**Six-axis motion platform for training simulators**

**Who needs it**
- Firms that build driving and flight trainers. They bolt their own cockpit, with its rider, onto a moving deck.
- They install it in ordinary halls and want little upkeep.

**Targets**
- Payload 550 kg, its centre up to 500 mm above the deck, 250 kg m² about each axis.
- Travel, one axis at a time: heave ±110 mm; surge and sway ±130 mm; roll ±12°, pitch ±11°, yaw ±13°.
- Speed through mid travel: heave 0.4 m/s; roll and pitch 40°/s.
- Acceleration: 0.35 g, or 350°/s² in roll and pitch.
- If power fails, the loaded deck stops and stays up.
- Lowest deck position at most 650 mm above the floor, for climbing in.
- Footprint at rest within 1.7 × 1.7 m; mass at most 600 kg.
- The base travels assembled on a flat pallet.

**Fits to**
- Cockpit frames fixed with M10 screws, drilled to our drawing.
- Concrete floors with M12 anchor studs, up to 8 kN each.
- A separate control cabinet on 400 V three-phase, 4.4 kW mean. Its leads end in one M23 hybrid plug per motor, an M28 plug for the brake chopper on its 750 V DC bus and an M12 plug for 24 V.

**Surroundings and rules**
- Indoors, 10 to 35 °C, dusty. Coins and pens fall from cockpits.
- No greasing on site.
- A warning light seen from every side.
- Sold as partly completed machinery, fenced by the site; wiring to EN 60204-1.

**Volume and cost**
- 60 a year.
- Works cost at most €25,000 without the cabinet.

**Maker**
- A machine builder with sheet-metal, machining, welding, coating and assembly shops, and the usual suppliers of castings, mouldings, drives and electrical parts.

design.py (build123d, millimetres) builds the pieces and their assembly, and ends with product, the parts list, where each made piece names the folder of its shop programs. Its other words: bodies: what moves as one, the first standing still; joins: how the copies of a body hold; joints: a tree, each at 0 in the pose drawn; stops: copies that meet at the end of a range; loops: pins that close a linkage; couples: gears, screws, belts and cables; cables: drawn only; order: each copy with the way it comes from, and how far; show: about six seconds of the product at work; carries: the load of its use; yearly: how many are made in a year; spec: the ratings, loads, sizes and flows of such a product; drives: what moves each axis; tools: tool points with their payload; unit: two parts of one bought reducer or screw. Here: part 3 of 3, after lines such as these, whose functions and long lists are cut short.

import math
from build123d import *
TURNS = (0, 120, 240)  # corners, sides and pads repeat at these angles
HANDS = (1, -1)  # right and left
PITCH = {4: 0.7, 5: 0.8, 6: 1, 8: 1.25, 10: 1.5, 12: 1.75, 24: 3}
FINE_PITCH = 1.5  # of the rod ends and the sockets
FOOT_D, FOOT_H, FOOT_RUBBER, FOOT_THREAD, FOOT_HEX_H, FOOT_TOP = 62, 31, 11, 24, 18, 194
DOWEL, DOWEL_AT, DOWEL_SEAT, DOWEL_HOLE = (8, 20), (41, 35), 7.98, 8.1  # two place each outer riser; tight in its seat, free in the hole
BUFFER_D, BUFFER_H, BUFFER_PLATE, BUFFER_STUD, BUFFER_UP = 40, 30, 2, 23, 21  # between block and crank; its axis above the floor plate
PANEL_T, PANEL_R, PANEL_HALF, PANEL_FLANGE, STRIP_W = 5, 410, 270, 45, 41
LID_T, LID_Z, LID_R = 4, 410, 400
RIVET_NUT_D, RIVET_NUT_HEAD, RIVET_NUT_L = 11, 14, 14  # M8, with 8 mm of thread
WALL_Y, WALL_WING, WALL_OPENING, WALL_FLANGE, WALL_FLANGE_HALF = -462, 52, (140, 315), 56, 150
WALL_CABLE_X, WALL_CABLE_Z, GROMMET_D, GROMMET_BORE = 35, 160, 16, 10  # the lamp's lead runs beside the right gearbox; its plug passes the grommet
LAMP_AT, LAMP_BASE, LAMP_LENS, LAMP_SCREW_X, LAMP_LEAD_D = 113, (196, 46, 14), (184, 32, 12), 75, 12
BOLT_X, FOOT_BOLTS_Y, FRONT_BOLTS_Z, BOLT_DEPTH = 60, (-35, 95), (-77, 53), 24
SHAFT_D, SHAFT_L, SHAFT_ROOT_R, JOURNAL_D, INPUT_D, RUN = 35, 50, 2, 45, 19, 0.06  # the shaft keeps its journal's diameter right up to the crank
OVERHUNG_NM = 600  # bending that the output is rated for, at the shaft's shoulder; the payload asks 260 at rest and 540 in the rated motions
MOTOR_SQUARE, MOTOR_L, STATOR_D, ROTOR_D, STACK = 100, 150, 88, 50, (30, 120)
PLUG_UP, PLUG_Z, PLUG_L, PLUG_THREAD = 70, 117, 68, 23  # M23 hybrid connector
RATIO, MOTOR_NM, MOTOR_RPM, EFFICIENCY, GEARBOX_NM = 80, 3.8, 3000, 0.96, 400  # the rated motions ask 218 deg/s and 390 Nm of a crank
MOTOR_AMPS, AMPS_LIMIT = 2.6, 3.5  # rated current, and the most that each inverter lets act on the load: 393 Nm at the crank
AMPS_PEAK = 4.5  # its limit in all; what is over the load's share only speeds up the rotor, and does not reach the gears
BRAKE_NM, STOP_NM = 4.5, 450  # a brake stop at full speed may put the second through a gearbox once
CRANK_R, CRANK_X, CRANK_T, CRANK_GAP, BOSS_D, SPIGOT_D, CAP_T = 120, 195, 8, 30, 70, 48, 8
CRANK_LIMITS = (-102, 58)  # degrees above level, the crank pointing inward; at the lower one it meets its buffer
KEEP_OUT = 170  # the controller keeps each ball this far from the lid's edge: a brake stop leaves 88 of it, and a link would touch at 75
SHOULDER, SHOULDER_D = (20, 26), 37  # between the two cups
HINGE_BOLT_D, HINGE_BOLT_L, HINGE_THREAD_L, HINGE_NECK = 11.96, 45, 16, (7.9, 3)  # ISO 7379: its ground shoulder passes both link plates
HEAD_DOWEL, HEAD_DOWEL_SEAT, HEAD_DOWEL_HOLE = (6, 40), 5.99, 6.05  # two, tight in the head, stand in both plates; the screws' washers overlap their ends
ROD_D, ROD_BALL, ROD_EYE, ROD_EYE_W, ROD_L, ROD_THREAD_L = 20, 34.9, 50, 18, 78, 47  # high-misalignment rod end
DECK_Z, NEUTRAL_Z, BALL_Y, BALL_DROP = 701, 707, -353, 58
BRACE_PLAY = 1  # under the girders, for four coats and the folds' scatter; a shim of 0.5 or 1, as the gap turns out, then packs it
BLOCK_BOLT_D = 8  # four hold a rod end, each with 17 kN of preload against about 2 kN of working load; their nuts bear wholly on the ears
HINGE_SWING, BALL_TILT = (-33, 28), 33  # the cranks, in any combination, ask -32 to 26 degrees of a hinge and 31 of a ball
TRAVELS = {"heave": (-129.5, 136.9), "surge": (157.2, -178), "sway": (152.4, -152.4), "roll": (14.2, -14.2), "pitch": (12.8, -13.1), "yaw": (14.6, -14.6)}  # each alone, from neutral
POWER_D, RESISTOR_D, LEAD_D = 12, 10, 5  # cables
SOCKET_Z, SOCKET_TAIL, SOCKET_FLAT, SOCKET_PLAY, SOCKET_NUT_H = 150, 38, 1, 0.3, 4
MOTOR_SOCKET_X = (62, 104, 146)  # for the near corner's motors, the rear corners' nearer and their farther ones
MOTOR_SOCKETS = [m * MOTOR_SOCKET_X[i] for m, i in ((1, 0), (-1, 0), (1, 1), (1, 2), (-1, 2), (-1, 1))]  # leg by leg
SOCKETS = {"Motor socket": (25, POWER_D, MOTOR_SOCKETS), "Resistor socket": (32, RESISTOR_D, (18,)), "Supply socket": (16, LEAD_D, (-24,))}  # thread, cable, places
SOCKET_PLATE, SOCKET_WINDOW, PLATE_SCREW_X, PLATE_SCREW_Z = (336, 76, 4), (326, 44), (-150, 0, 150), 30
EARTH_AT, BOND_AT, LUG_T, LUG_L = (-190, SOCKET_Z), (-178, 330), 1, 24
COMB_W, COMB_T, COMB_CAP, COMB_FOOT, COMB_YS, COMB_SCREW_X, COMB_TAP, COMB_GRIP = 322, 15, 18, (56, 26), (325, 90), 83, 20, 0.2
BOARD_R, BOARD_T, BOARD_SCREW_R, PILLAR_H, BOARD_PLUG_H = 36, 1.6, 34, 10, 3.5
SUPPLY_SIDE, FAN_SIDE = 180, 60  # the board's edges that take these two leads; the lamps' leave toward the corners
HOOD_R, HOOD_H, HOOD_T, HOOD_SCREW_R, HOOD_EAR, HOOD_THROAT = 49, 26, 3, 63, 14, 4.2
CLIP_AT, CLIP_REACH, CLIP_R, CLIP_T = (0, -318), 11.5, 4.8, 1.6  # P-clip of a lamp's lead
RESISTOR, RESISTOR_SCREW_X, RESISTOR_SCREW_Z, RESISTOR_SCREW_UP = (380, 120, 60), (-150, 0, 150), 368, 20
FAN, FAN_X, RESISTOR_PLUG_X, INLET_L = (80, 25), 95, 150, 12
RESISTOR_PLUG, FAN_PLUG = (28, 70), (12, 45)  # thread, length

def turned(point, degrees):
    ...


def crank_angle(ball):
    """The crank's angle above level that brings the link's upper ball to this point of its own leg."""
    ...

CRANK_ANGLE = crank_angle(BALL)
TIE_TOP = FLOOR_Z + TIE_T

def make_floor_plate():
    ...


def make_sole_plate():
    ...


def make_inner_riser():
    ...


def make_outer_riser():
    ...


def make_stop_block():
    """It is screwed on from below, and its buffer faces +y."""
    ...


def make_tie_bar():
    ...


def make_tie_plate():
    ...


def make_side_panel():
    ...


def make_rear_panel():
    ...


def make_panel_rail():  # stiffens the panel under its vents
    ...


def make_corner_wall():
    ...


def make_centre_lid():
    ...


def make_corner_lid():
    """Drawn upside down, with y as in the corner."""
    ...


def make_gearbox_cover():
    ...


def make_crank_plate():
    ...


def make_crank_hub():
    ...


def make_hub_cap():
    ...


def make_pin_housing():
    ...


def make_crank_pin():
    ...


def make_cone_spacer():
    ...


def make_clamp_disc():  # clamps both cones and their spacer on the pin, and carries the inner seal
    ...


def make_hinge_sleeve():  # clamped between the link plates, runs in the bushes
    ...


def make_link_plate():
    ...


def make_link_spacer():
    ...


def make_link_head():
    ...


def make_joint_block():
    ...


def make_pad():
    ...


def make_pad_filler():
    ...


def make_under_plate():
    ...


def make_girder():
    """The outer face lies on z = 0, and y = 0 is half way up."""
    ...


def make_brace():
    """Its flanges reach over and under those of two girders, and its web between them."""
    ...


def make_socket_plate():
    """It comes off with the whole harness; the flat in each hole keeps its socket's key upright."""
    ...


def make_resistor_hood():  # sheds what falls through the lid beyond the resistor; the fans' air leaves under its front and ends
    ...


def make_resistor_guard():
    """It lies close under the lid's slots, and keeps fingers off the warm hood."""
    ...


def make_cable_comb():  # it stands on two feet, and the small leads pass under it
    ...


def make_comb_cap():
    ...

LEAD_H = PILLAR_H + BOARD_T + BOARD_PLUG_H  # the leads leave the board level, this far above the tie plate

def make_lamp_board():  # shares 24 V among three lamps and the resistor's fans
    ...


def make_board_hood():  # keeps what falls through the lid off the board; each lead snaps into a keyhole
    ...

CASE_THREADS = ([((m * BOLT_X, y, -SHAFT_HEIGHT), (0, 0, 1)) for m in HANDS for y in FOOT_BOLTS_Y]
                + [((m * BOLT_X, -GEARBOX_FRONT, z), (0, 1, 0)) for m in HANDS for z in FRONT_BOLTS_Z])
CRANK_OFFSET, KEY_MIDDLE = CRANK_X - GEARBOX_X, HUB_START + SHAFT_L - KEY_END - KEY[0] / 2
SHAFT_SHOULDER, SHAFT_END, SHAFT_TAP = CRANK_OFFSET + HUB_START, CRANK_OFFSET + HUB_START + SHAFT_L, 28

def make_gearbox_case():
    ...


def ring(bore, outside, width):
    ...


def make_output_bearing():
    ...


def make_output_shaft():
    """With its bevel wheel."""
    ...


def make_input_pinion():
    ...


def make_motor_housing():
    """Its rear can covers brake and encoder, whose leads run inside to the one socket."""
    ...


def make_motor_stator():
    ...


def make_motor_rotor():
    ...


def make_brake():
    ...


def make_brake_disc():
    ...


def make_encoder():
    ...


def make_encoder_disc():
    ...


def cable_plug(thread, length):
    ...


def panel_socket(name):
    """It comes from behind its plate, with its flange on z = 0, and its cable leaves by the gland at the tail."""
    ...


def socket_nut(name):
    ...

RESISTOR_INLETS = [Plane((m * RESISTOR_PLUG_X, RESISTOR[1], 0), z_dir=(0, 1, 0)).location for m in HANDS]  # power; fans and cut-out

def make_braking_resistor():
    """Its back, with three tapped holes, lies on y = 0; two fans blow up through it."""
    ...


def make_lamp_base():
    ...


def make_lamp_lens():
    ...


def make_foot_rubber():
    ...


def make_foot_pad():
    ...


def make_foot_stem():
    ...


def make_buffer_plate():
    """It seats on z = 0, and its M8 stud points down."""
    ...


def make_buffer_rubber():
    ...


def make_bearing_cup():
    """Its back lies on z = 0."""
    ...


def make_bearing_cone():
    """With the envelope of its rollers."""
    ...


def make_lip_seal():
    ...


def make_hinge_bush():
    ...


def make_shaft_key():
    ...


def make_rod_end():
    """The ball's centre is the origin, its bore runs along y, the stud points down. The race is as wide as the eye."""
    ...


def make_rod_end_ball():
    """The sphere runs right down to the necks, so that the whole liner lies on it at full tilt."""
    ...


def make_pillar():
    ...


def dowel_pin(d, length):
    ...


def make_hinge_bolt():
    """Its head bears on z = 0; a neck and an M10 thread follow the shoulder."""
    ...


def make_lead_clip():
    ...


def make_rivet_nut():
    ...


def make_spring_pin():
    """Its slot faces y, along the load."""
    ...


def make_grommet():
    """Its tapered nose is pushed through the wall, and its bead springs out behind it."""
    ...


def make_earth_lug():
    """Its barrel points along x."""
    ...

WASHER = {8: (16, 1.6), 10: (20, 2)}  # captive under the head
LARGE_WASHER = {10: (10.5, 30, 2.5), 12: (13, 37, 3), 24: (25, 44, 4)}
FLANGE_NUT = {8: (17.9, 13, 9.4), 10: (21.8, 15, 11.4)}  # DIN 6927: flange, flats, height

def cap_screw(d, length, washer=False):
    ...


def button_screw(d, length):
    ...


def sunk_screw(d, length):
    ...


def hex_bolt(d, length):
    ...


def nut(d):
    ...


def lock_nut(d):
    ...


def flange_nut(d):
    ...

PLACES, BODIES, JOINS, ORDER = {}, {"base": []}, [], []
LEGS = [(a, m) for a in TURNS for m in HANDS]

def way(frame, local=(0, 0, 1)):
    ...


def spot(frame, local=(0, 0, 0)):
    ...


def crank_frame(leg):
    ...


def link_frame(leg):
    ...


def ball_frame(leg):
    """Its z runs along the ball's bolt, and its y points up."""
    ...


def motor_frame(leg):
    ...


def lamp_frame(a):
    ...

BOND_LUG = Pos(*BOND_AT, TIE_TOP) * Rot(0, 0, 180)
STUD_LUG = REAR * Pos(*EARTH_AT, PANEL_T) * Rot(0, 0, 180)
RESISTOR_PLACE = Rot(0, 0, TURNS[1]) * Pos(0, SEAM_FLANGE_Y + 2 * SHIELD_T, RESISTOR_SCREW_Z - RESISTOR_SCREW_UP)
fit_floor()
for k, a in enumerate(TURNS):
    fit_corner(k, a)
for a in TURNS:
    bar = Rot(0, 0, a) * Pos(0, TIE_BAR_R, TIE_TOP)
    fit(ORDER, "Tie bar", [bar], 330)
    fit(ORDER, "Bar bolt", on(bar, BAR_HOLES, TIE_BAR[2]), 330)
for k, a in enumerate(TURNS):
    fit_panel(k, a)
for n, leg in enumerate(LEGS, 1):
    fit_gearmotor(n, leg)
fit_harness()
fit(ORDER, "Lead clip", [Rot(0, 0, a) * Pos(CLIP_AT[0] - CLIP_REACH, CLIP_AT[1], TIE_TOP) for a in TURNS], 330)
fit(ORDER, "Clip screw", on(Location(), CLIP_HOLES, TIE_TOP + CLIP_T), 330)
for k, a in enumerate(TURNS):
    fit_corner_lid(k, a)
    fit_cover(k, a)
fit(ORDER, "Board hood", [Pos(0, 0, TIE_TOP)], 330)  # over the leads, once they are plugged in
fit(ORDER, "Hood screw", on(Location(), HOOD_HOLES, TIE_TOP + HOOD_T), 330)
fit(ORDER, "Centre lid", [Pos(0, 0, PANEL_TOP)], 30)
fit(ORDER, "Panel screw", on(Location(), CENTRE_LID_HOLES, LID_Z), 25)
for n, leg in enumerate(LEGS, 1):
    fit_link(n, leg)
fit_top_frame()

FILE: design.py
def copies(piece, shape):
    return [where * shape for where in PLACES[piece]]


if __name__ == "__main__":
    assembly = Compound(children=[
        *copies("Floor plate", make_floor_plate()),  # Floor plate
        *copies("Sole plate", make_sole_plate()),  # Sole plate
        *copies("Inner riser", make_inner_riser()),  # Inner riser
        *copies("Outer riser", make_outer_riser()),  # Outer riser
        *copies("Stop block", make_stop_block()),  # Stop block
        *copies("Tie plate", make_tie_plate()),  # Tie plate
        *copies("Tie bar", make_tie_bar()),  # Tie bar
        *copies("Corner wall", make_corner_wall()),  # Corner wall
        *copies("Side panel", make_side_panel()),  # Side panel
        *copies("Rear panel", make_rear_panel()),  # Rear panel
        *copies("Panel rail", make_panel_rail()),  # Panel rail
        *copies("Centre lid", make_centre_lid()),  # Centre lid
        *copies("Corner lid", make_corner_lid()),  # Corner lid
        *copies("Gearbox cover", make_gearbox_cover()),  # Gearbox cover
        *copies("Socket plate", make_socket_plate()),  # Socket plate
        *copies("Resistor hood", make_resistor_hood()),  # Resistor hood
        *copies("Resistor guard", make_resistor_guard()),  # Resistor guard
        *copies("Cable comb", make_cable_comb()),  # Cable comb
        *copies("Comb cap", make_comb_cap()),  # Comb cap
        *copies("Lamp board", make_lamp_board()),  # Lamp board
        *copies("Board hood", make_board_hood()),  # Board hood
        *copies("Crank plate", make_crank_plate()),  # Crank plate
        *copies("Crank hub", make_crank_hub()),  # Crank hub
        *copies("Hub cap", make_hub_cap()),  # Hub cap
        *copies("Pin housing", make_pin_housing()),  # Pin housing
        *copies("Crank pin", make_crank_pin()),  # Crank pin
        *copies("Cone spacer", make_cone_spacer()),  # Cone spacer
        *copies("Clamp disc", make_clamp_disc()),  # Clamp disc

        *copies("Hinge sleeve", make_hinge_sleeve()),  # Hinge sleeve
        *copies("Link plate", make_link_plate()),  # Link plate
        *copies("Link spacer", make_link_spacer()),  # Link spacer
        *copies("Link head", make_link_head()),  # Link head
        *copies("Joint block", make_joint_block()),  # Joint block
        *copies("Girder", make_girder()),  # Girder
        *copies("Brace", make_brace()),  # Brace
        *copies("Pad", make_pad()),  # Pad
        *copies("Pad filler", make_pad_filler()),  # Pad filler
        *copies("Under plate", make_under_plate()),  # Under plate
        *copies("Gearbox case", make_gearbox_case()),  # Gearbox case
        *copies("Output bearing", make_output_bearing()),  # Output bearing
        *copies("Output shaft", make_output_shaft()),  # Output shaft
        *copies("Input pinion", make_input_pinion()),  # Input pinion
        *copies("Motor housing", make_motor_housing()),  # Motor housing
        *copies("Motor stator", make_motor_stator()),  # Motor stator
        *copies("Motor rotor", make_motor_rotor()),  # Motor rotor
        *copies("Brake", make_brake()),  # Brake
        *copies("Brake disc", make_brake_disc()),  # Brake disc
        *copies("Encoder", make_encoder()),  # Encoder
        *copies("Encoder disc", make_encoder_disc()),  # Encoder disc
        *copies("Motor plug", cable_plug(PLUG_THREAD, PLUG_L)),  # Motor plug
        *copies("Resistor plug", cable_plug(*RESISTOR_PLUG)),  # Resistor plug
        *copies("Fan plug", cable_plug(*FAN_PLUG)),  # Fan plug
        *copies("Motor socket", panel_socket("Motor socket")),  # Motor socket
        *copies("Motor socket nut", socket_nut("Motor socket")),  # Motor socket nut
        *copies("Resistor socket", panel_socket("Resistor socket")),  # Resistor socket
        *copies("Resistor socket nut", socket_nut("Resistor socket")),  # Resistor socket nut
        *copies("Supply socket", panel_socket("Supply socket")),  # Supply socket
        *copies("Supply socket nut", socket_nut("Supply socket")),  # Supply socket nut
        *copies("Braking resistor", make_braking_resistor()),  # Braking resistor
        *copies("Lamp base", make_lamp_base()),  # Lamp base
        *copies("Lamp lens", make_lamp_lens()),  # Lamp lens
        *copies("Foot rubber", make_foot_rubber()),  # Foot rubber
        *copies("Foot pad", make_foot_pad()),  # Foot pad
        *copies("Foot stem", make_foot_stem()),  # Foot stem
        *copies("Buffer plate", make_buffer_plate()),  # Buffer plate
        *copies("Buffer rubber", make_buffer_rubber()),  # Buffer rubber
        *copies("Bearing cup", make_bearing_cup()),  # Bearing cup
        *copies("Bearing cone", make_bearing_cone()),  # Bearing cone
        *copies("Lip seal", make_lip_seal()),  # Lip seal
        *copies("Hinge bush", make_hinge_bush()),  # Hinge bush
        *copies("Shaft key", make_shaft_key()),  # Shaft key
        *copies("Rod end", make_rod_end()),  # Rod end
        *copies("Rod end ball", make_rod_end_ball()),  # Rod end ball
        *copies("Pillar", make_pillar()),  # Pillar
        *copies("Rivet nut", make_rivet_nut()),  # Rivet nut
        *copies("Spring pin", make_spring_pin()),  # Spring pin
        *copies("Dowel", dowel_pin(*DOWEL)),  # Dowel
        *copies("Head dowel", dowel_pin(*HEAD_DOWEL)),  # Head dowel
        *copies("Lead clip", make_lead_clip()),  # Lead clip
        *copies("Grommet", make_grommet()),  # Grommet
        *copies("Earth lug", make_earth_lug()),  # Earth lug
        *copies("Earth screw", cap_screw(6, 8)),  # Earth screw
        *copies("Sole screw", sunk_screw(8, 25)),  # Sole screw
        *copies("Riser screw", sunk_screw(10, 40)),  # Riser screw
        *copies("Stop screw", cap_screw(8, 25)),  # Stop screw
        *copies("Base screw", cap_screw(10, 20, washer=True)),  # Base screw
        *copies("Washer screw", cap_screw(8, 20, washer=True)),  # Washer screw
        *copies("Gearbox bolt", cap_screw(10, 30)),  # Gearbox bolt
        *copies("Bar bolt", cap_screw(10, 60)),  # Bar bolt
        *copies("Panel screw", cap_screw(8, 20)),  # Panel screw
        *copies("Tab screw", cap_screw(8, 25)),  # Tab screw
        *copies("Tab washer", ring(8.4, *WASHER[8])),  # Tab washer
        *copies("Button screw", button_screw(5, 10)),  # Button screw
        *copies("Resistor screw", button_screw(5, 16)),  # Resistor screw
        *copies("Comb screw", cap_screw(6, 25)),  # Comb screw
        *copies("Comb cap screw", cap_screw(6, 35)),  # Comb cap screw
        *copies("Clip screw", cap_screw(5, 8)),  # Clip screw
        *copies("Hood screw", cap_screw(4, 10)),  # Hood screw
        *copies("Board screw", cap_screw(4, 8)),  # Board screw
        *copies("Earth stud", cap_screw(6, 25)),  # Earth stud
        *copies("Earth nut", nut(6)),  # Earth nut
        *copies("Foot washer", ring(*LARGE_WASHER[24])),  # Foot washer
        *copies("Foot nut", nut(24)),  # Foot nut
        *copies("Crank screw", cap_screw(5, 20)),  # Crank screw
        *copies("Cap screw", cap_screw(5, 30)),  # Cap screw
        *copies("Shaft bolt", hex_bolt(12, 30)),  # Shaft bolt
        *copies("Pin screw", sunk_screw(10, 25)),  # Pin screw
        *copies("Hinge bolt", make_hinge_bolt()),  # Hinge bolt
        *copies("Hinge washer", ring(*LARGE_WASHER[12])),  # Hinge washer
        *copies("Hinge nut", flange_nut(10)),  # Hinge nut
        *copies("Rod end nut", nut(20)),  # Rod end nut
        *copies("Brace shim", ring(8.4, 24, BRACE_PLAY)),  # Brace shim
        *copies("Brace screw", button_screw(8, 20)),  # Brace screw
        *copies("Pad screw", sunk_screw(8, 35)),  # Pad screw
        *copies("Frame nut", lock_nut(8)),  # Frame nut
        *copies("Block bolt", sunk_screw(BLOCK_BOLT_D, 50)),  # Block bolt
        *copies("Block nut", flange_nut(BLOCK_BOLT_D)),  # Block nut
        *copies("Ball bolt", cap_screw(10, 110)),  # Ball bolt
        *copies("Ball washer", ring(*LARGE_WASHER[10])),  # Ball washer
        *copies("Ball bolt nut", flange_nut(10)),  # Ball bolt nut
    ])


# ---------------------------------------------------------------- product
BLACK = "#27282b paint"
GEARMOTOR = (f"helical-bevel gearbox size 47, ratio {RATIO}, {GEARBOX_NM} Nm, with one-cable servo motor 400 V 1.2 kW, {AMPS_PEAK} A peak, spring brake 24 V 12 W {BRAKE_NM} Nm "
             f"and safety-rated absolute multi-turn encoder; gearbox rated for emergency stops with the brake at its strongest, {STOP_NM} Nm at least; "
             f"reinforced output for {OVERHUNG_NM} Nm of reversing overhung moment: taper rollers 32009, "
             f"tempered 42CrMo4 shaft {JOURNAL_D} to drawing, end {SHAFT_D} k6 x {SHAFT_L} with a {SHAFT_ROOT_R} mm root radius")
BUFFER = f"rubber stop buffer {BUFFER_D} x {BUFFER_H} M8, one stud {BUFFER_STUD} mm, 200 N/mm"
LAMP = "LED signal lamp 24 V 2 W, red, 196 x 46"
FOOT_UNIT = "levelling foot M24 x 145, base 62 with bonded non-slip rubber sole, 1000 kg"
BEARING = "taper roller bearing 32004, 20 x 42 x 15"
ROD_END = "lined high-misalignment rod end M20 x 1.5, male, one-piece necked ball 34.9, bore 10, 50 wide, tilt 33 degrees, 50 kN"
SOCKET_KINDS = {"Motor socket": ("M23 hybrid rear-mount socket, 9 pins: power 630 V 20 A, brake, encoder", 110),  # each mates with no other kind; grams
                "Resistor socket": ("M28 rear-mount socket, 2 pins and earth, 1000 V DC 25 A", 160), "Supply socket": ("M12 rear-mount socket, A-coded, 4 pins, 60 V 4 A", 25)}


def made(piece, material="mild steel S235", finish=BLACK):
    return {"folder": piece.lower().replace(" ", "_"), "material": material, "finish": finish}


def bought(name, material, finish, grams, *threads):
    return {"bought": name, "material": material, "finish": finish, "grams": grams, **({"threads": list(threads)} if threads else {})}


def thread(male, d, start, direction, length, pitch=None):
    return {"male": male, "d": d, "pitch": pitch or PITCH[d], "from": list(start), "to": list(Vector(start) + Vector(direction) * length)}


UP, DOWN = (0, 0, 1), (0, 0, -1)
PIECES = {
    **{p: made(p) for p in ("Sole plate", "Tie plate", "Corner wall", "Side panel", "Rear panel", "Panel rail", "Centre lid", "Corner lid", "Gearbox cover",
                            "Socket plate", "Girder", "Brace", "Pad")},
    **{p: made(p, "structural steel S355") for p in ("Floor plate", "Tie bar", "Crank plate", "Hub cap", "Link plate")},
    **{p: made(p, "steel C45") for p in ("Crank hub", "Pin housing")},
    **{p: made(p, finish="blackened steel") for p in ("Inner riser", "Outer riser", "Stop block", "Pad filler", "Under plate")},
    **{p: made(p, "galvanised steel DX51D", "zinc steel") for p in ("Resistor hood", "Resistor guard")},
    "Joint block": made("Joint block", "structural steel S355", "blackened steel"),
    "Link head": made("Link head", "steel C45", "blackened steel"),
    "Link spacer": made("Link spacer", "free-cutting steel 11SMnPb30", "blackened steel"),
    "Cone spacer": made("Cone spacer", "steel C45", "ground steel"),
    "Crank pin": made("Crank pin", "alloy steel 42CrMo4", "zinc steel"),
    "Clamp disc": made("Clamp disc", "steel C45", "zinc steel"),
    "Hinge sleeve": made("Hinge sleeve", "case-hardening steel 16MnCr5", "ground steel"),
    **{p: made(p, "acetal (POM)", "black plastic") for p in ("Cable comb", "Comb cap")},
    "Lamp board": made("Lamp board", "FR4", "green"),
    "Board hood": made("Board hood", "PA12", "black plastic"),
    "Gearbox case": bought(GEARMOTOR, "cast iron", "#31353c paint", 15500, *(thread(False, 10, p, w, BOLT_DEPTH) for p, w in CASE_THREADS)),
    "Output bearing": bought(GEARMOTOR, "bearing steel 100Cr6", "ground steel", 340),
    "Output shaft": bought(GEARMOTOR, "alloy steel 42CrMo4", "ground steel", 3750, thread(False, 12, (0, 0, SHAFT_END), DOWN, SHAFT_TAP)),
    "Input pinion": bought(GEARMOTOR, "case-hardening steel 16MnCr5", "ground steel", 350),
    "Motor housing": bought(GEARMOTOR, "aluminium", "black paint", 1900, thread(True, PLUG_THREAD, (0, PLUG_UP, PLUG_Z), UP, INLET_L, 1)),
    "Motor stator": bought(GEARMOTOR, "steel laminations, copper winding", "copper", 2900),
    "Motor rotor": bought(GEARMOTOR, "steel, NdFeB magnets", "ground steel", 1600),
    "Brake": bought(GEARMOTOR, "steel", "zinc steel", 1000),
    "Brake disc": bought(GEARMOTOR, "aluminium with linings", "dark grey plastic", 80),
    "Encoder": bought(GEARMOTOR, "aluminium", "black paint", 200),
    "Encoder disc": bought(GEARMOTOR, "steel", "chrome", 20),
    **{p: bought(f"keyed {kind}", "brass, nickel plated", "nickel", grams, thread(False, d, (0, 0, 0), UP, INLET_L, 1)) for p, kind, d, grams in (
        ("Motor plug", "M23 hybrid cable plug, 9 pins: power 630 V 20 A, brake, encoder", PLUG_THREAD, 130),
        ("Resistor plug", "M28 cable plug, 2 pins and earth, 1000 V DC 25 A", RESISTOR_PLUG[0], 170), ("Fan plug", "M12 cable plug, A-coded, 4 pins, 60 V 4 A", FAN_PLUG[0], 25))},
    **{p: bought(f"keyed {kind}", "brass, nickel plated", "nickel", grams, thread(True, SOCKETS[p][0], (0, 0, 0), UP, SOCKET_PLATE[2] + SOCKET_NUT_H + 2, FINE_PITCH))
       for p, (kind, grams) in SOCKET_KINDS.items()},
    **{f"{p} nut": bought(f"panel nut M{d} x 1.5", "brass, nickel plated", "nickel", round(0.4 * d), thread(False, d, (0, 0, 0), UP, SOCKET_NUT_H, FINE_PITCH))
       for p, (d, _, _) in SOCKETS.items()},
    "Braking resistor": bought("braking resistor 56 ohm 1.2 kW, 10 kW for 3 s, in a perforated case with two 24 V 3 W fans and thermal cut-out", "galvanised steel", "zinc steel", 3600,
                               *(thread(False, 5, (x, 0, RESISTOR_SCREW_UP), (0, 1, 0), 12) for x in RESISTOR_SCREW_X),
                               *(thread(True, d, spot(inlet), way(inlet), INLET_L, 1) for inlet, (d, _) in zip(RESISTOR_INLETS, (RESISTOR_PLUG, FAN_PLUG)))),
    "Lamp base": bought(LAMP, "ABS with brass inserts", "black plastic", 90, *(thread(False, 5, (m * LAMP_SCREW_X, 0, 0), UP, 11) for m in HANDS)),
    "Lamp lens": bought(LAMP, "PC", "#c8232b plastic", 40),
    "Foot rubber": bought(FOOT_UNIT, "rubber NBR", "black rubber", 40),
    "Foot pad": bought(FOOT_UNIT, "steel", "blackened steel", 420),
    "Foot stem": bought(FOOT_UNIT, "steel", "zinc steel", 680, thread(True, FOOT_THREAD, (0, 0, FOOT_TOP), DOWN, FOOT_TOP - FOOT_H - FOOT_HEX_H)),
    "Buffer plate": bought(BUFFER, "zinc steel", "zinc steel", 28, thread(True, 8, (0, 0, 0), DOWN, BUFFER_STUD)),
    "Buffer rubber": bought(BUFFER, "rubber NR", "black rubber", 40),
    "Bearing cup": bought(BEARING, "bearing steel 100Cr6", "ground steel", 35),
    "Bearing cone": bought(BEARING, "bearing steel 100Cr6", "ground steel", 65),
    "Lip seal": bought("rotary shaft seal 30 x 44 x 7, type A, nbr", "rubber NBR", "black rubber", 10),
    "Hinge bush": bought("flanged composite bush 20 x 23 x 11.5, flange 30", "mild steel strip with sintered bronze and PTFE lining", "tin-plated steel", 12),
    "Shaft key": bought("parallel key DIN6885 A 10 x 8 x 40, steel C45", "steel C45", "bright steel", 24),
    "Rod end": bought(ROD_END, "zinc steel", "zinc steel", 265, thread(True, ROD_D, (0, 0, -ROD_L), UP, ROD_THREAD_L, FINE_PITCH)),
    "Rod end ball": bought(ROD_END, "bearing steel", "chrome", 180),
    "Pillar": bought("brass board standoff M4, 10 high, male-female", "brass", "brass", 4, thread(True, 4, (0, 0, 0), DOWN, 8), thread(False, 4, (0, 0, PILLAR_H), DOWN, 8)),
    "Rivet nut": bought("blind rivet nut M8, countersunk head, sheet 4-6.5, steel", "zinc steel", "zinc steel", 6, thread(False, 8, (0, 0, -RIVET_NUT_L), UP, 8)),
    "Spring pin": bought("slotted spring pin ISO 8752 5 x 45, heavy duty, 17.54 kN", "spring steel", "blackened steel", 4.2),
    "Dowel": bought("hardened dowel pin ISO 8734 8 m6 x 20", "bearing steel 100Cr6", "ground steel", 8),
    "Head dowel": bought("hardened dowel pin ISO 8734 6 m6 x 40, black oxide", "bearing steel 100Cr6", "blackened steel", 9),
    "Lead clip": bought("rubber-lined P-clip 5 x 12, M5, DIN 3016", "zinc steel", "zinc steel", 5),
    "Grommet": {**bought("push-in rubber grommet for a 16 mm hole, 16 x 10, 5 mm panel", "rubber", "black rubber", 2), "flexible": True},
    "Earth lug": bought("ring cable lug DIN 46234 6-6, for M6 and 6 mm2", "copper, tinned", "tin-plated steel", 3),
    "Base screw": bought("socket cap screw M10x20 with captive washer, ISO 10644", "steel 8.8", "zinc steel", 28, thread(True, 10, (0, 0, 0), DOWN, 20 - WASHER[10][1])),
    "Washer screw": bought("socket cap screw M8x20 with captive washer, ISO 10644", "steel 8.8", "zinc steel", 16, thread(True, 8, (0, 0, 0), DOWN, 20 - WASHER[8][1])),
    "Hinge bolt": bought("shoulder screw 12 x 45, M10, ISO 7379, 12.9, zinc flake", "alloy steel 12.9", "zinc steel", 62,
                         thread(True, 10, (0, 0, -HINGE_BOLT_L - HINGE_NECK[1]), DOWN, HINGE_THREAD_L - HINGE_NECK[1])),
    **{p: bought(f"all-metal flange lock nut M{d}, DIN 6927, class 10", "steel, class 10", "zinc steel", grams, thread(False, d, (0, 0, 0), UP, FLANGE_NUT[d][2]))
       for p, d, grams in (("Hinge nut", 10, 13), ("Ball bolt nut", 10, 13), ("Block nut", BLOCK_BOLT_D, 7))},
    "Hinge washer": bought("large or penny washer ISO7093 M12, 37 x 3, zinc steel", "steel", "zinc steel", 22),
    "Brace shim": bought("shim washer 8.4 x 24 x 1, zinc steel", "steel", "zinc steel", 3),
    "Ball washer": bought("large or penny washer ISO7093 M10, 30 x 2.5, zinc steel", "steel", "zinc steel", 12),
    **{p: {"bought": size, "finish": "zinc steel"} for p, size in {
        "Sole screw": "ISO10642 M8x25", "Riser screw": "ISO10642 M10x40", "Gearbox bolt": "ISO4762 M10x30", "Bar bolt": "ISO4762 M10x60", "Panel screw": "ISO4762 M8x20",
        "Tab screw": "ISO4762 M8x25", "Tab washer": "ISO7089 M8", "Button screw": "ISO7380 M5x10", "Comb screw": "ISO4762 M6x25", "Comb cap screw": "ISO4762 M6x35",
        "Clip screw": "ISO4762 M5x8", "Hood screw": "ISO4762 M4x10", "Board screw": "ISO4762 M4x8", "Earth screw": "ISO4762 M6x8", "Earth stud": "ISO4762 M6x25",
        "Earth nut": "ISO4032 M6", "Foot washer": "ISO7089 M24", "Foot nut": "ISO4032 M24", "Crank screw": "ISO4762 M5x20", "Cap screw": "ISO4762 M5x30",
        "Shaft bolt": "ISO4017 M12x30", "Pin screw": "ISO10642 M10x25", "Stop screw": "ISO4762 M8x25", "Resistor screw": "ISO7380 M5x16", "Rod end nut": "ISO4035 M20x1.5",
        "Brace screw": "ISO7380 M8x20", "Pad screw": "ISO10642 M8x35", "Frame nut": "ISO7040 M8", "Block bolt": f"ISO10642 M{BLOCK_BOLT_D}x50", "Ball bolt": "ISO4762 M10x110"}.items()},
}

JOINTS, LOOPS = [], []
for n, leg in enumerate(LEGS, 1):
    axis = way(Rot(0, 0, leg[0]), (1, 0, 0))  # a positive turn lifts the crank
    JOINTS += [
        {"name": f"crank {n}", "type": "hinge", "on": "base", "moves": f"crank {n}", "at": spot(crank_frame(leg), (0, 0, -CRANK_OFFSET)), "axis": axis,
         "range": [round(limit - CRANK_ANGLE, 1) for limit in CRANK_LIMITS]},
        {"name": f"rotor {n}", "type": "hinge", "on": "base", "moves": f"rotor {n}", "at": spot(motor_frame(leg), (0, 0, MOTOR_L / 2)), "axis": way(motor_frame(leg))},
        {"name": f"swivel {n}", "type": "hinge", "on": f"crank {n}", "moves": f"pin {n}", "at": spot(crank_frame(leg), (CRANK_R, 0, sum(SHOULDER) / 2)), "axis": axis},
        {"name": f"hinge {n}", "type": "hinge", "on": f"pin {n}", "moves": f"link {n}", "at": spot(link_frame(leg)), "axis": way(link_frame(leg)),
         "range": list(HINGE_SWING)}]
    ball = {"type": "ball", "at": spot(ball_frame(leg)), "axis": way(ball_frame(leg))}
    if n == 1:
        JOINTS.append({"name": "deck", "on": "link 1", "moves": "top", "range": [-BALL_TILT, BALL_TILT], **ball})
    else:
        LOOPS.append({"between": [f"link {n}", "top"], **ball})


def pose(seconds, surge=0, sway=0, heave=0, roll=0, pitch=0, yaw=0):
    """The six crank angles for a pose of the deck, measured from neutral. The controller's two limits hold for every combination of travels:
    each crank stays within its range, and each ball so far from the lid's edge that the links stay clear of the body through a brake stop."""
    deck = Pos(sway, -surge, NEUTRAL_Z + heave) * Rot(pitch, roll, yaw) * Pos(0, 0, -DECK_Z)
    move = {}
    for n, (a, m) in enumerate(LEGS, 1):
        x, y, z = (Rot(0, 0, -a) * deck * ball_frame((a, m))).position
        angle = crank_angle(Vector(m * x, y, z))
        assert CRANK_LIMITS[0] <= angle <= CRANK_LIMITS[1] and math.hypot(turned((m * x, y), 120)[1] - PANEL_R, z - LID_Z) >= KEEP_OUT
        move[f"crank {n}"] = round(angle - CRANK_ANGLE, 1)
    return {"move": move, "seconds": seconds}


def cable(d, finish, *points):
    return {"d": d, "finish": finish, "through": [["base", spot(frame, p), way(frame, heading)] for frame, p, heading in points]}


def from_socket(x, combs=1):
    """From a socket's tail, inward through the combs."""
    ys = (PANEL_R - SOCKET_TAIL, *(y + side * COMB_T for y in COMB_YS[:combs] for side in HANDS))
    return [(Location(), (x, y, SOCKET_Z), (0, -1, 0)) for y in ys]


def from_board(a):
    """From a plug on the board, out through the hood."""
    return [(Rot(0, 0, a), (0, -r, TIE_TOP + LEAD_H), (0, -1, 0)) for r in (BOARD_R, HOOD_R + 10)]


def into(plug, length):
    return [(plug, (0, 0, length + s), DOWN) for s in (15, 0)]


def through(*bends, hand=1):
    """Points of the base, each with the cable's heading there."""
    return [(Location(), (hand * x, y, z), (hand * dx, dy, dz)) for (x, y, z), (dx, dy, dz) in bends]


MOTOR_WAYS = dict(zip(MOTOR_SOCKET_X, (  # by socket: how many combs the cable lies in, and its bends from there on
    (2, ((83, -100, 215), (0.17, -0.85, 0.5))),
    (1, ((86, 222, 178), (-0.25, -0.8, 0.55)), ((104, 180, 258), (0.72, 0.12, 0.68))),
    (2, ((165, 0, 205), (0.5, -0.35, 0.8))))))
CABLES = []
for leg, x in zip(LEGS, MOTOR_SOCKETS):
    combs, *bends = MOTOR_WAYS[abs(x)]
    CABLES.append(cable(POWER_D, "orange rubber", *from_socket(x, combs), *through(*bends, hand=x / abs(x)), *into(motor_frame(leg) * Pos(0, PLUG_UP, PLUG_Z), PLUG_L)))
for a in TURNS:
    corner = Rot(0, 0, a)
    CABLES.append(cable(LEAD_D, "grey rubber", *from_board(a), *((corner, (CLIP_AT[0], CLIP_AT[1] + s, TIE_TOP + CLIP_R), (0, -1, 0)) for s in (10, -10)),
                        *((corner, (WALL_CABLE_X, WALL_Y + s, WALL_CABLE_Z), (0, -1, 0)) for s in (20, -10)), (corner, (WALL_CABLE_X + 3, -530, 225), (0, -0.3, 1)),
                        (corner, (WALL_CABLE_X, -566, 282), (-0.5, -0.75, 0.45)), (lamp_frame(a), (0, 0, -8), UP)))
(SUPPLY_X,), (CHOPPER_X,) = (SOCKETS[p][2] for p in ("Supply socket", "Resistor socket"))
CABLES.append(cable(LEAD_D, "black rubber", *from_socket(SUPPLY_X), *through(((SUPPLY_X, 270, SOCKET_Z), (0, -1, 0)), ((0, 120, TIE_TOP + LEAD_H), (0, -1, 0))),
                    *((frame, p, (0, 1, 0)) for frame, p, _ in reversed(from_board(SUPPLY_SIDE)))))
CABLES.append(cable(RESISTOR_D, "black rubber", *from_socket(CHOPPER_X), *through(((-15, 195, 195), (-0.5, -0.65, 0.57)), ((-75, 130, 288), (0, 0, 1))),
                    *into(RESISTOR_PLACE * RESISTOR_INLETS[0], RESISTOR_PLUG[1])))
CABLES.append(cable(LEAD_D, "black rubber", *from_board(FAN_SIDE), *through(((115, -75, 170), (0.1, -0.2, 1)), ((117, -105, 308), (0, 0, 1))),
                    *into(RESISTOR_PLACE * RESISTOR_INLETS[1], FAN_PLUG[1])))
CABLES.append(cable(LEAD_D, "green and yellow rubber", (STUD_LUG, (LUG_L, 0, 3.4), (1, 0, 0)), (STUD_LUG, (LUG_L + 36, 20, 40), (0, 0.5, 1)),
                    (BOND_LUG, (LUG_L, 0, 3.4), (-1, 0, 0))))

CRANK_NM = MOTOR_NM * RATIO * EFFICIENCY
product = {
    "name": "Six-axis motion platform, 550 kg",
    "yearly": 60,
    "pieces": PIECES,
    "bodies": BODIES,
    "joins": JOINS,
    "joints": JOINTS,
    "stops": [{"joint": f"crank {n}", "at": round(CRANK_LIMITS[0] - CRANK_ANGLE, 1), "between": [f"Pin housing-{n}", f"Buffer rubber-{n}"]} for n in range(1, 7)],
    "loops": LOOPS,
    "couples": [{"follows": f"rotor {n}", "drive": f"crank {n}", "ratio": RATIO, "between": [f"Input pinion-{n}", f"Output shaft-{n}"], "unit": True} for n in range(1, 7)],
    "drives": [{"joint": f"crank {n}", "by": [f"Motor stator-{n}", f"Motor rotor-{n}"], "rated": round(CRANK_NM), "peak": round(CRANK_NM * AMPS_LIMIT / MOTOR_AMPS),
                "speed": round(6 * MOTOR_RPM / RATIO), "brake": True} for n in range(1, 7)],
    # The tool point is the deck's reference centre, in the open middle of the top frame; the cockpit is bolted to all three pads, which share its weight.
    "tools": [{"on": "Pad-1", "at": [0, 0, DECK_Z], "payload_kg": 550}],  # the payload's centre may lie up to 500 mm above the deck
    "carries": [{"on": ["Pad-1", "Pad-2", "Pad-3"], "newtons": 5400}],
    # The rated accelerations need all six anchors. Until the installer confirms them, the controller allows 2.5 m/s2, or 200 deg/s2 of roll and pitch, or shares of both:
    # with the whole payload 500 mm above the deck, it takes 1.5 times as much to lift a foot in the worst pose. Anchored or not, the cranks pass 63 mm above the floor.
    # Toward its buffer, a crank goes no faster than it could stop from at 1000 deg/s2. A brake stop then presses the buffer in by 11 mm, with 4.5 kN, at most.
    # Inverters, controller, safety relay and both stop buttons are in the separate cabinet (400 V three-phase, 14 A peak); the harness ends at the rear panel.
    # Each axis has its own inverter and one orange, shielded hybrid cable, from its M23 socket to the M23 plug on its motor:
    #   motor: 400 V, 2.6 A rated, 4.5 A peak, on 3 x 1.5 mm2 and earth; over 3.5 A it gets only what the rotor's measured acceleration takes, and nothing in a jam or a stop;
    #   brake: 24 V, 0.5 A, on 2 x 0.75 mm2, from that inverter's monitored safe brake output;
    #   encoder and winding temperature: 12 V, 0.1 A, on one screened pair, to that inverter's feedback input.
    # An inverter opens its brake only once its motor holds torque, and closes it on any fault, on a broken core and when it parks; its fault contact stops the other five.
    # The brakes have no hand release: after a power cut the rider climbs down, and the deck is lowered only by its drives.
    # It can stop as high as 843 mm, so the assembly instructions ask the site for a step, kept outside the fence.
    # The encoders count 4096 turns without power (a crank's range is 36). Each crank's zero is stored with a precision level on its straight edge, and the inverters limit its range.
    # Braking resistor: the chopper on the inverters' shared bus, 750 V, 13.4 A in pulses (10 kW, against 9.3 of six axes; full heave strokes on end return 0.9 kW);
    #   M28 socket, black 3 x 2.5 mm2 cable with earth, M28 plug on the resistor.
    # 24 V rail, 0.5 A, from the cabinet: M12 socket, black four-core lead, J1 of the lamp board. Three fused outputs of 0.1 A light the lamps, each through a grey two-core lead.
    #   The fourth, 0.25 A, runs the resistor's fans through a black four-core lead with an M12 plug. The other two cores of both black leads take its cut-out to the controller.
    # A stop button opens the safety relay: the inverters ramp down, close their brakes, and then the torque is taken off. If the mains fail, the brakes close by their springs.
    # The permanent earth comes to the M6 stud beside the sockets, and a 6 mm2 lead bonds that to the tie plate; both lugs lie on masked, bare steel.
    "cables": CABLES,
    "order": ORDER,  # cranks and links run open: it is sold as partly completed machinery, and fenced off on site
    "show": [{"light": True, "seconds": 0.2}, *(pose(seconds, **{axis: end}) for axis, ends in TRAVELS.items() for seconds, end in zip((0.8, 1), ends)), pose(0.7, heave=DECK_Z - NEUTRAL_Z)],
    "spec": {"size": [1513, 1461, DECK_Z], "grams": 460000, "volts": 400, "watts": 4400, "mates": [["Pad-1", "M10"]], "loads": [{"joint": "crank 1", "newton_metres": GEARBOX_NM}]},
}
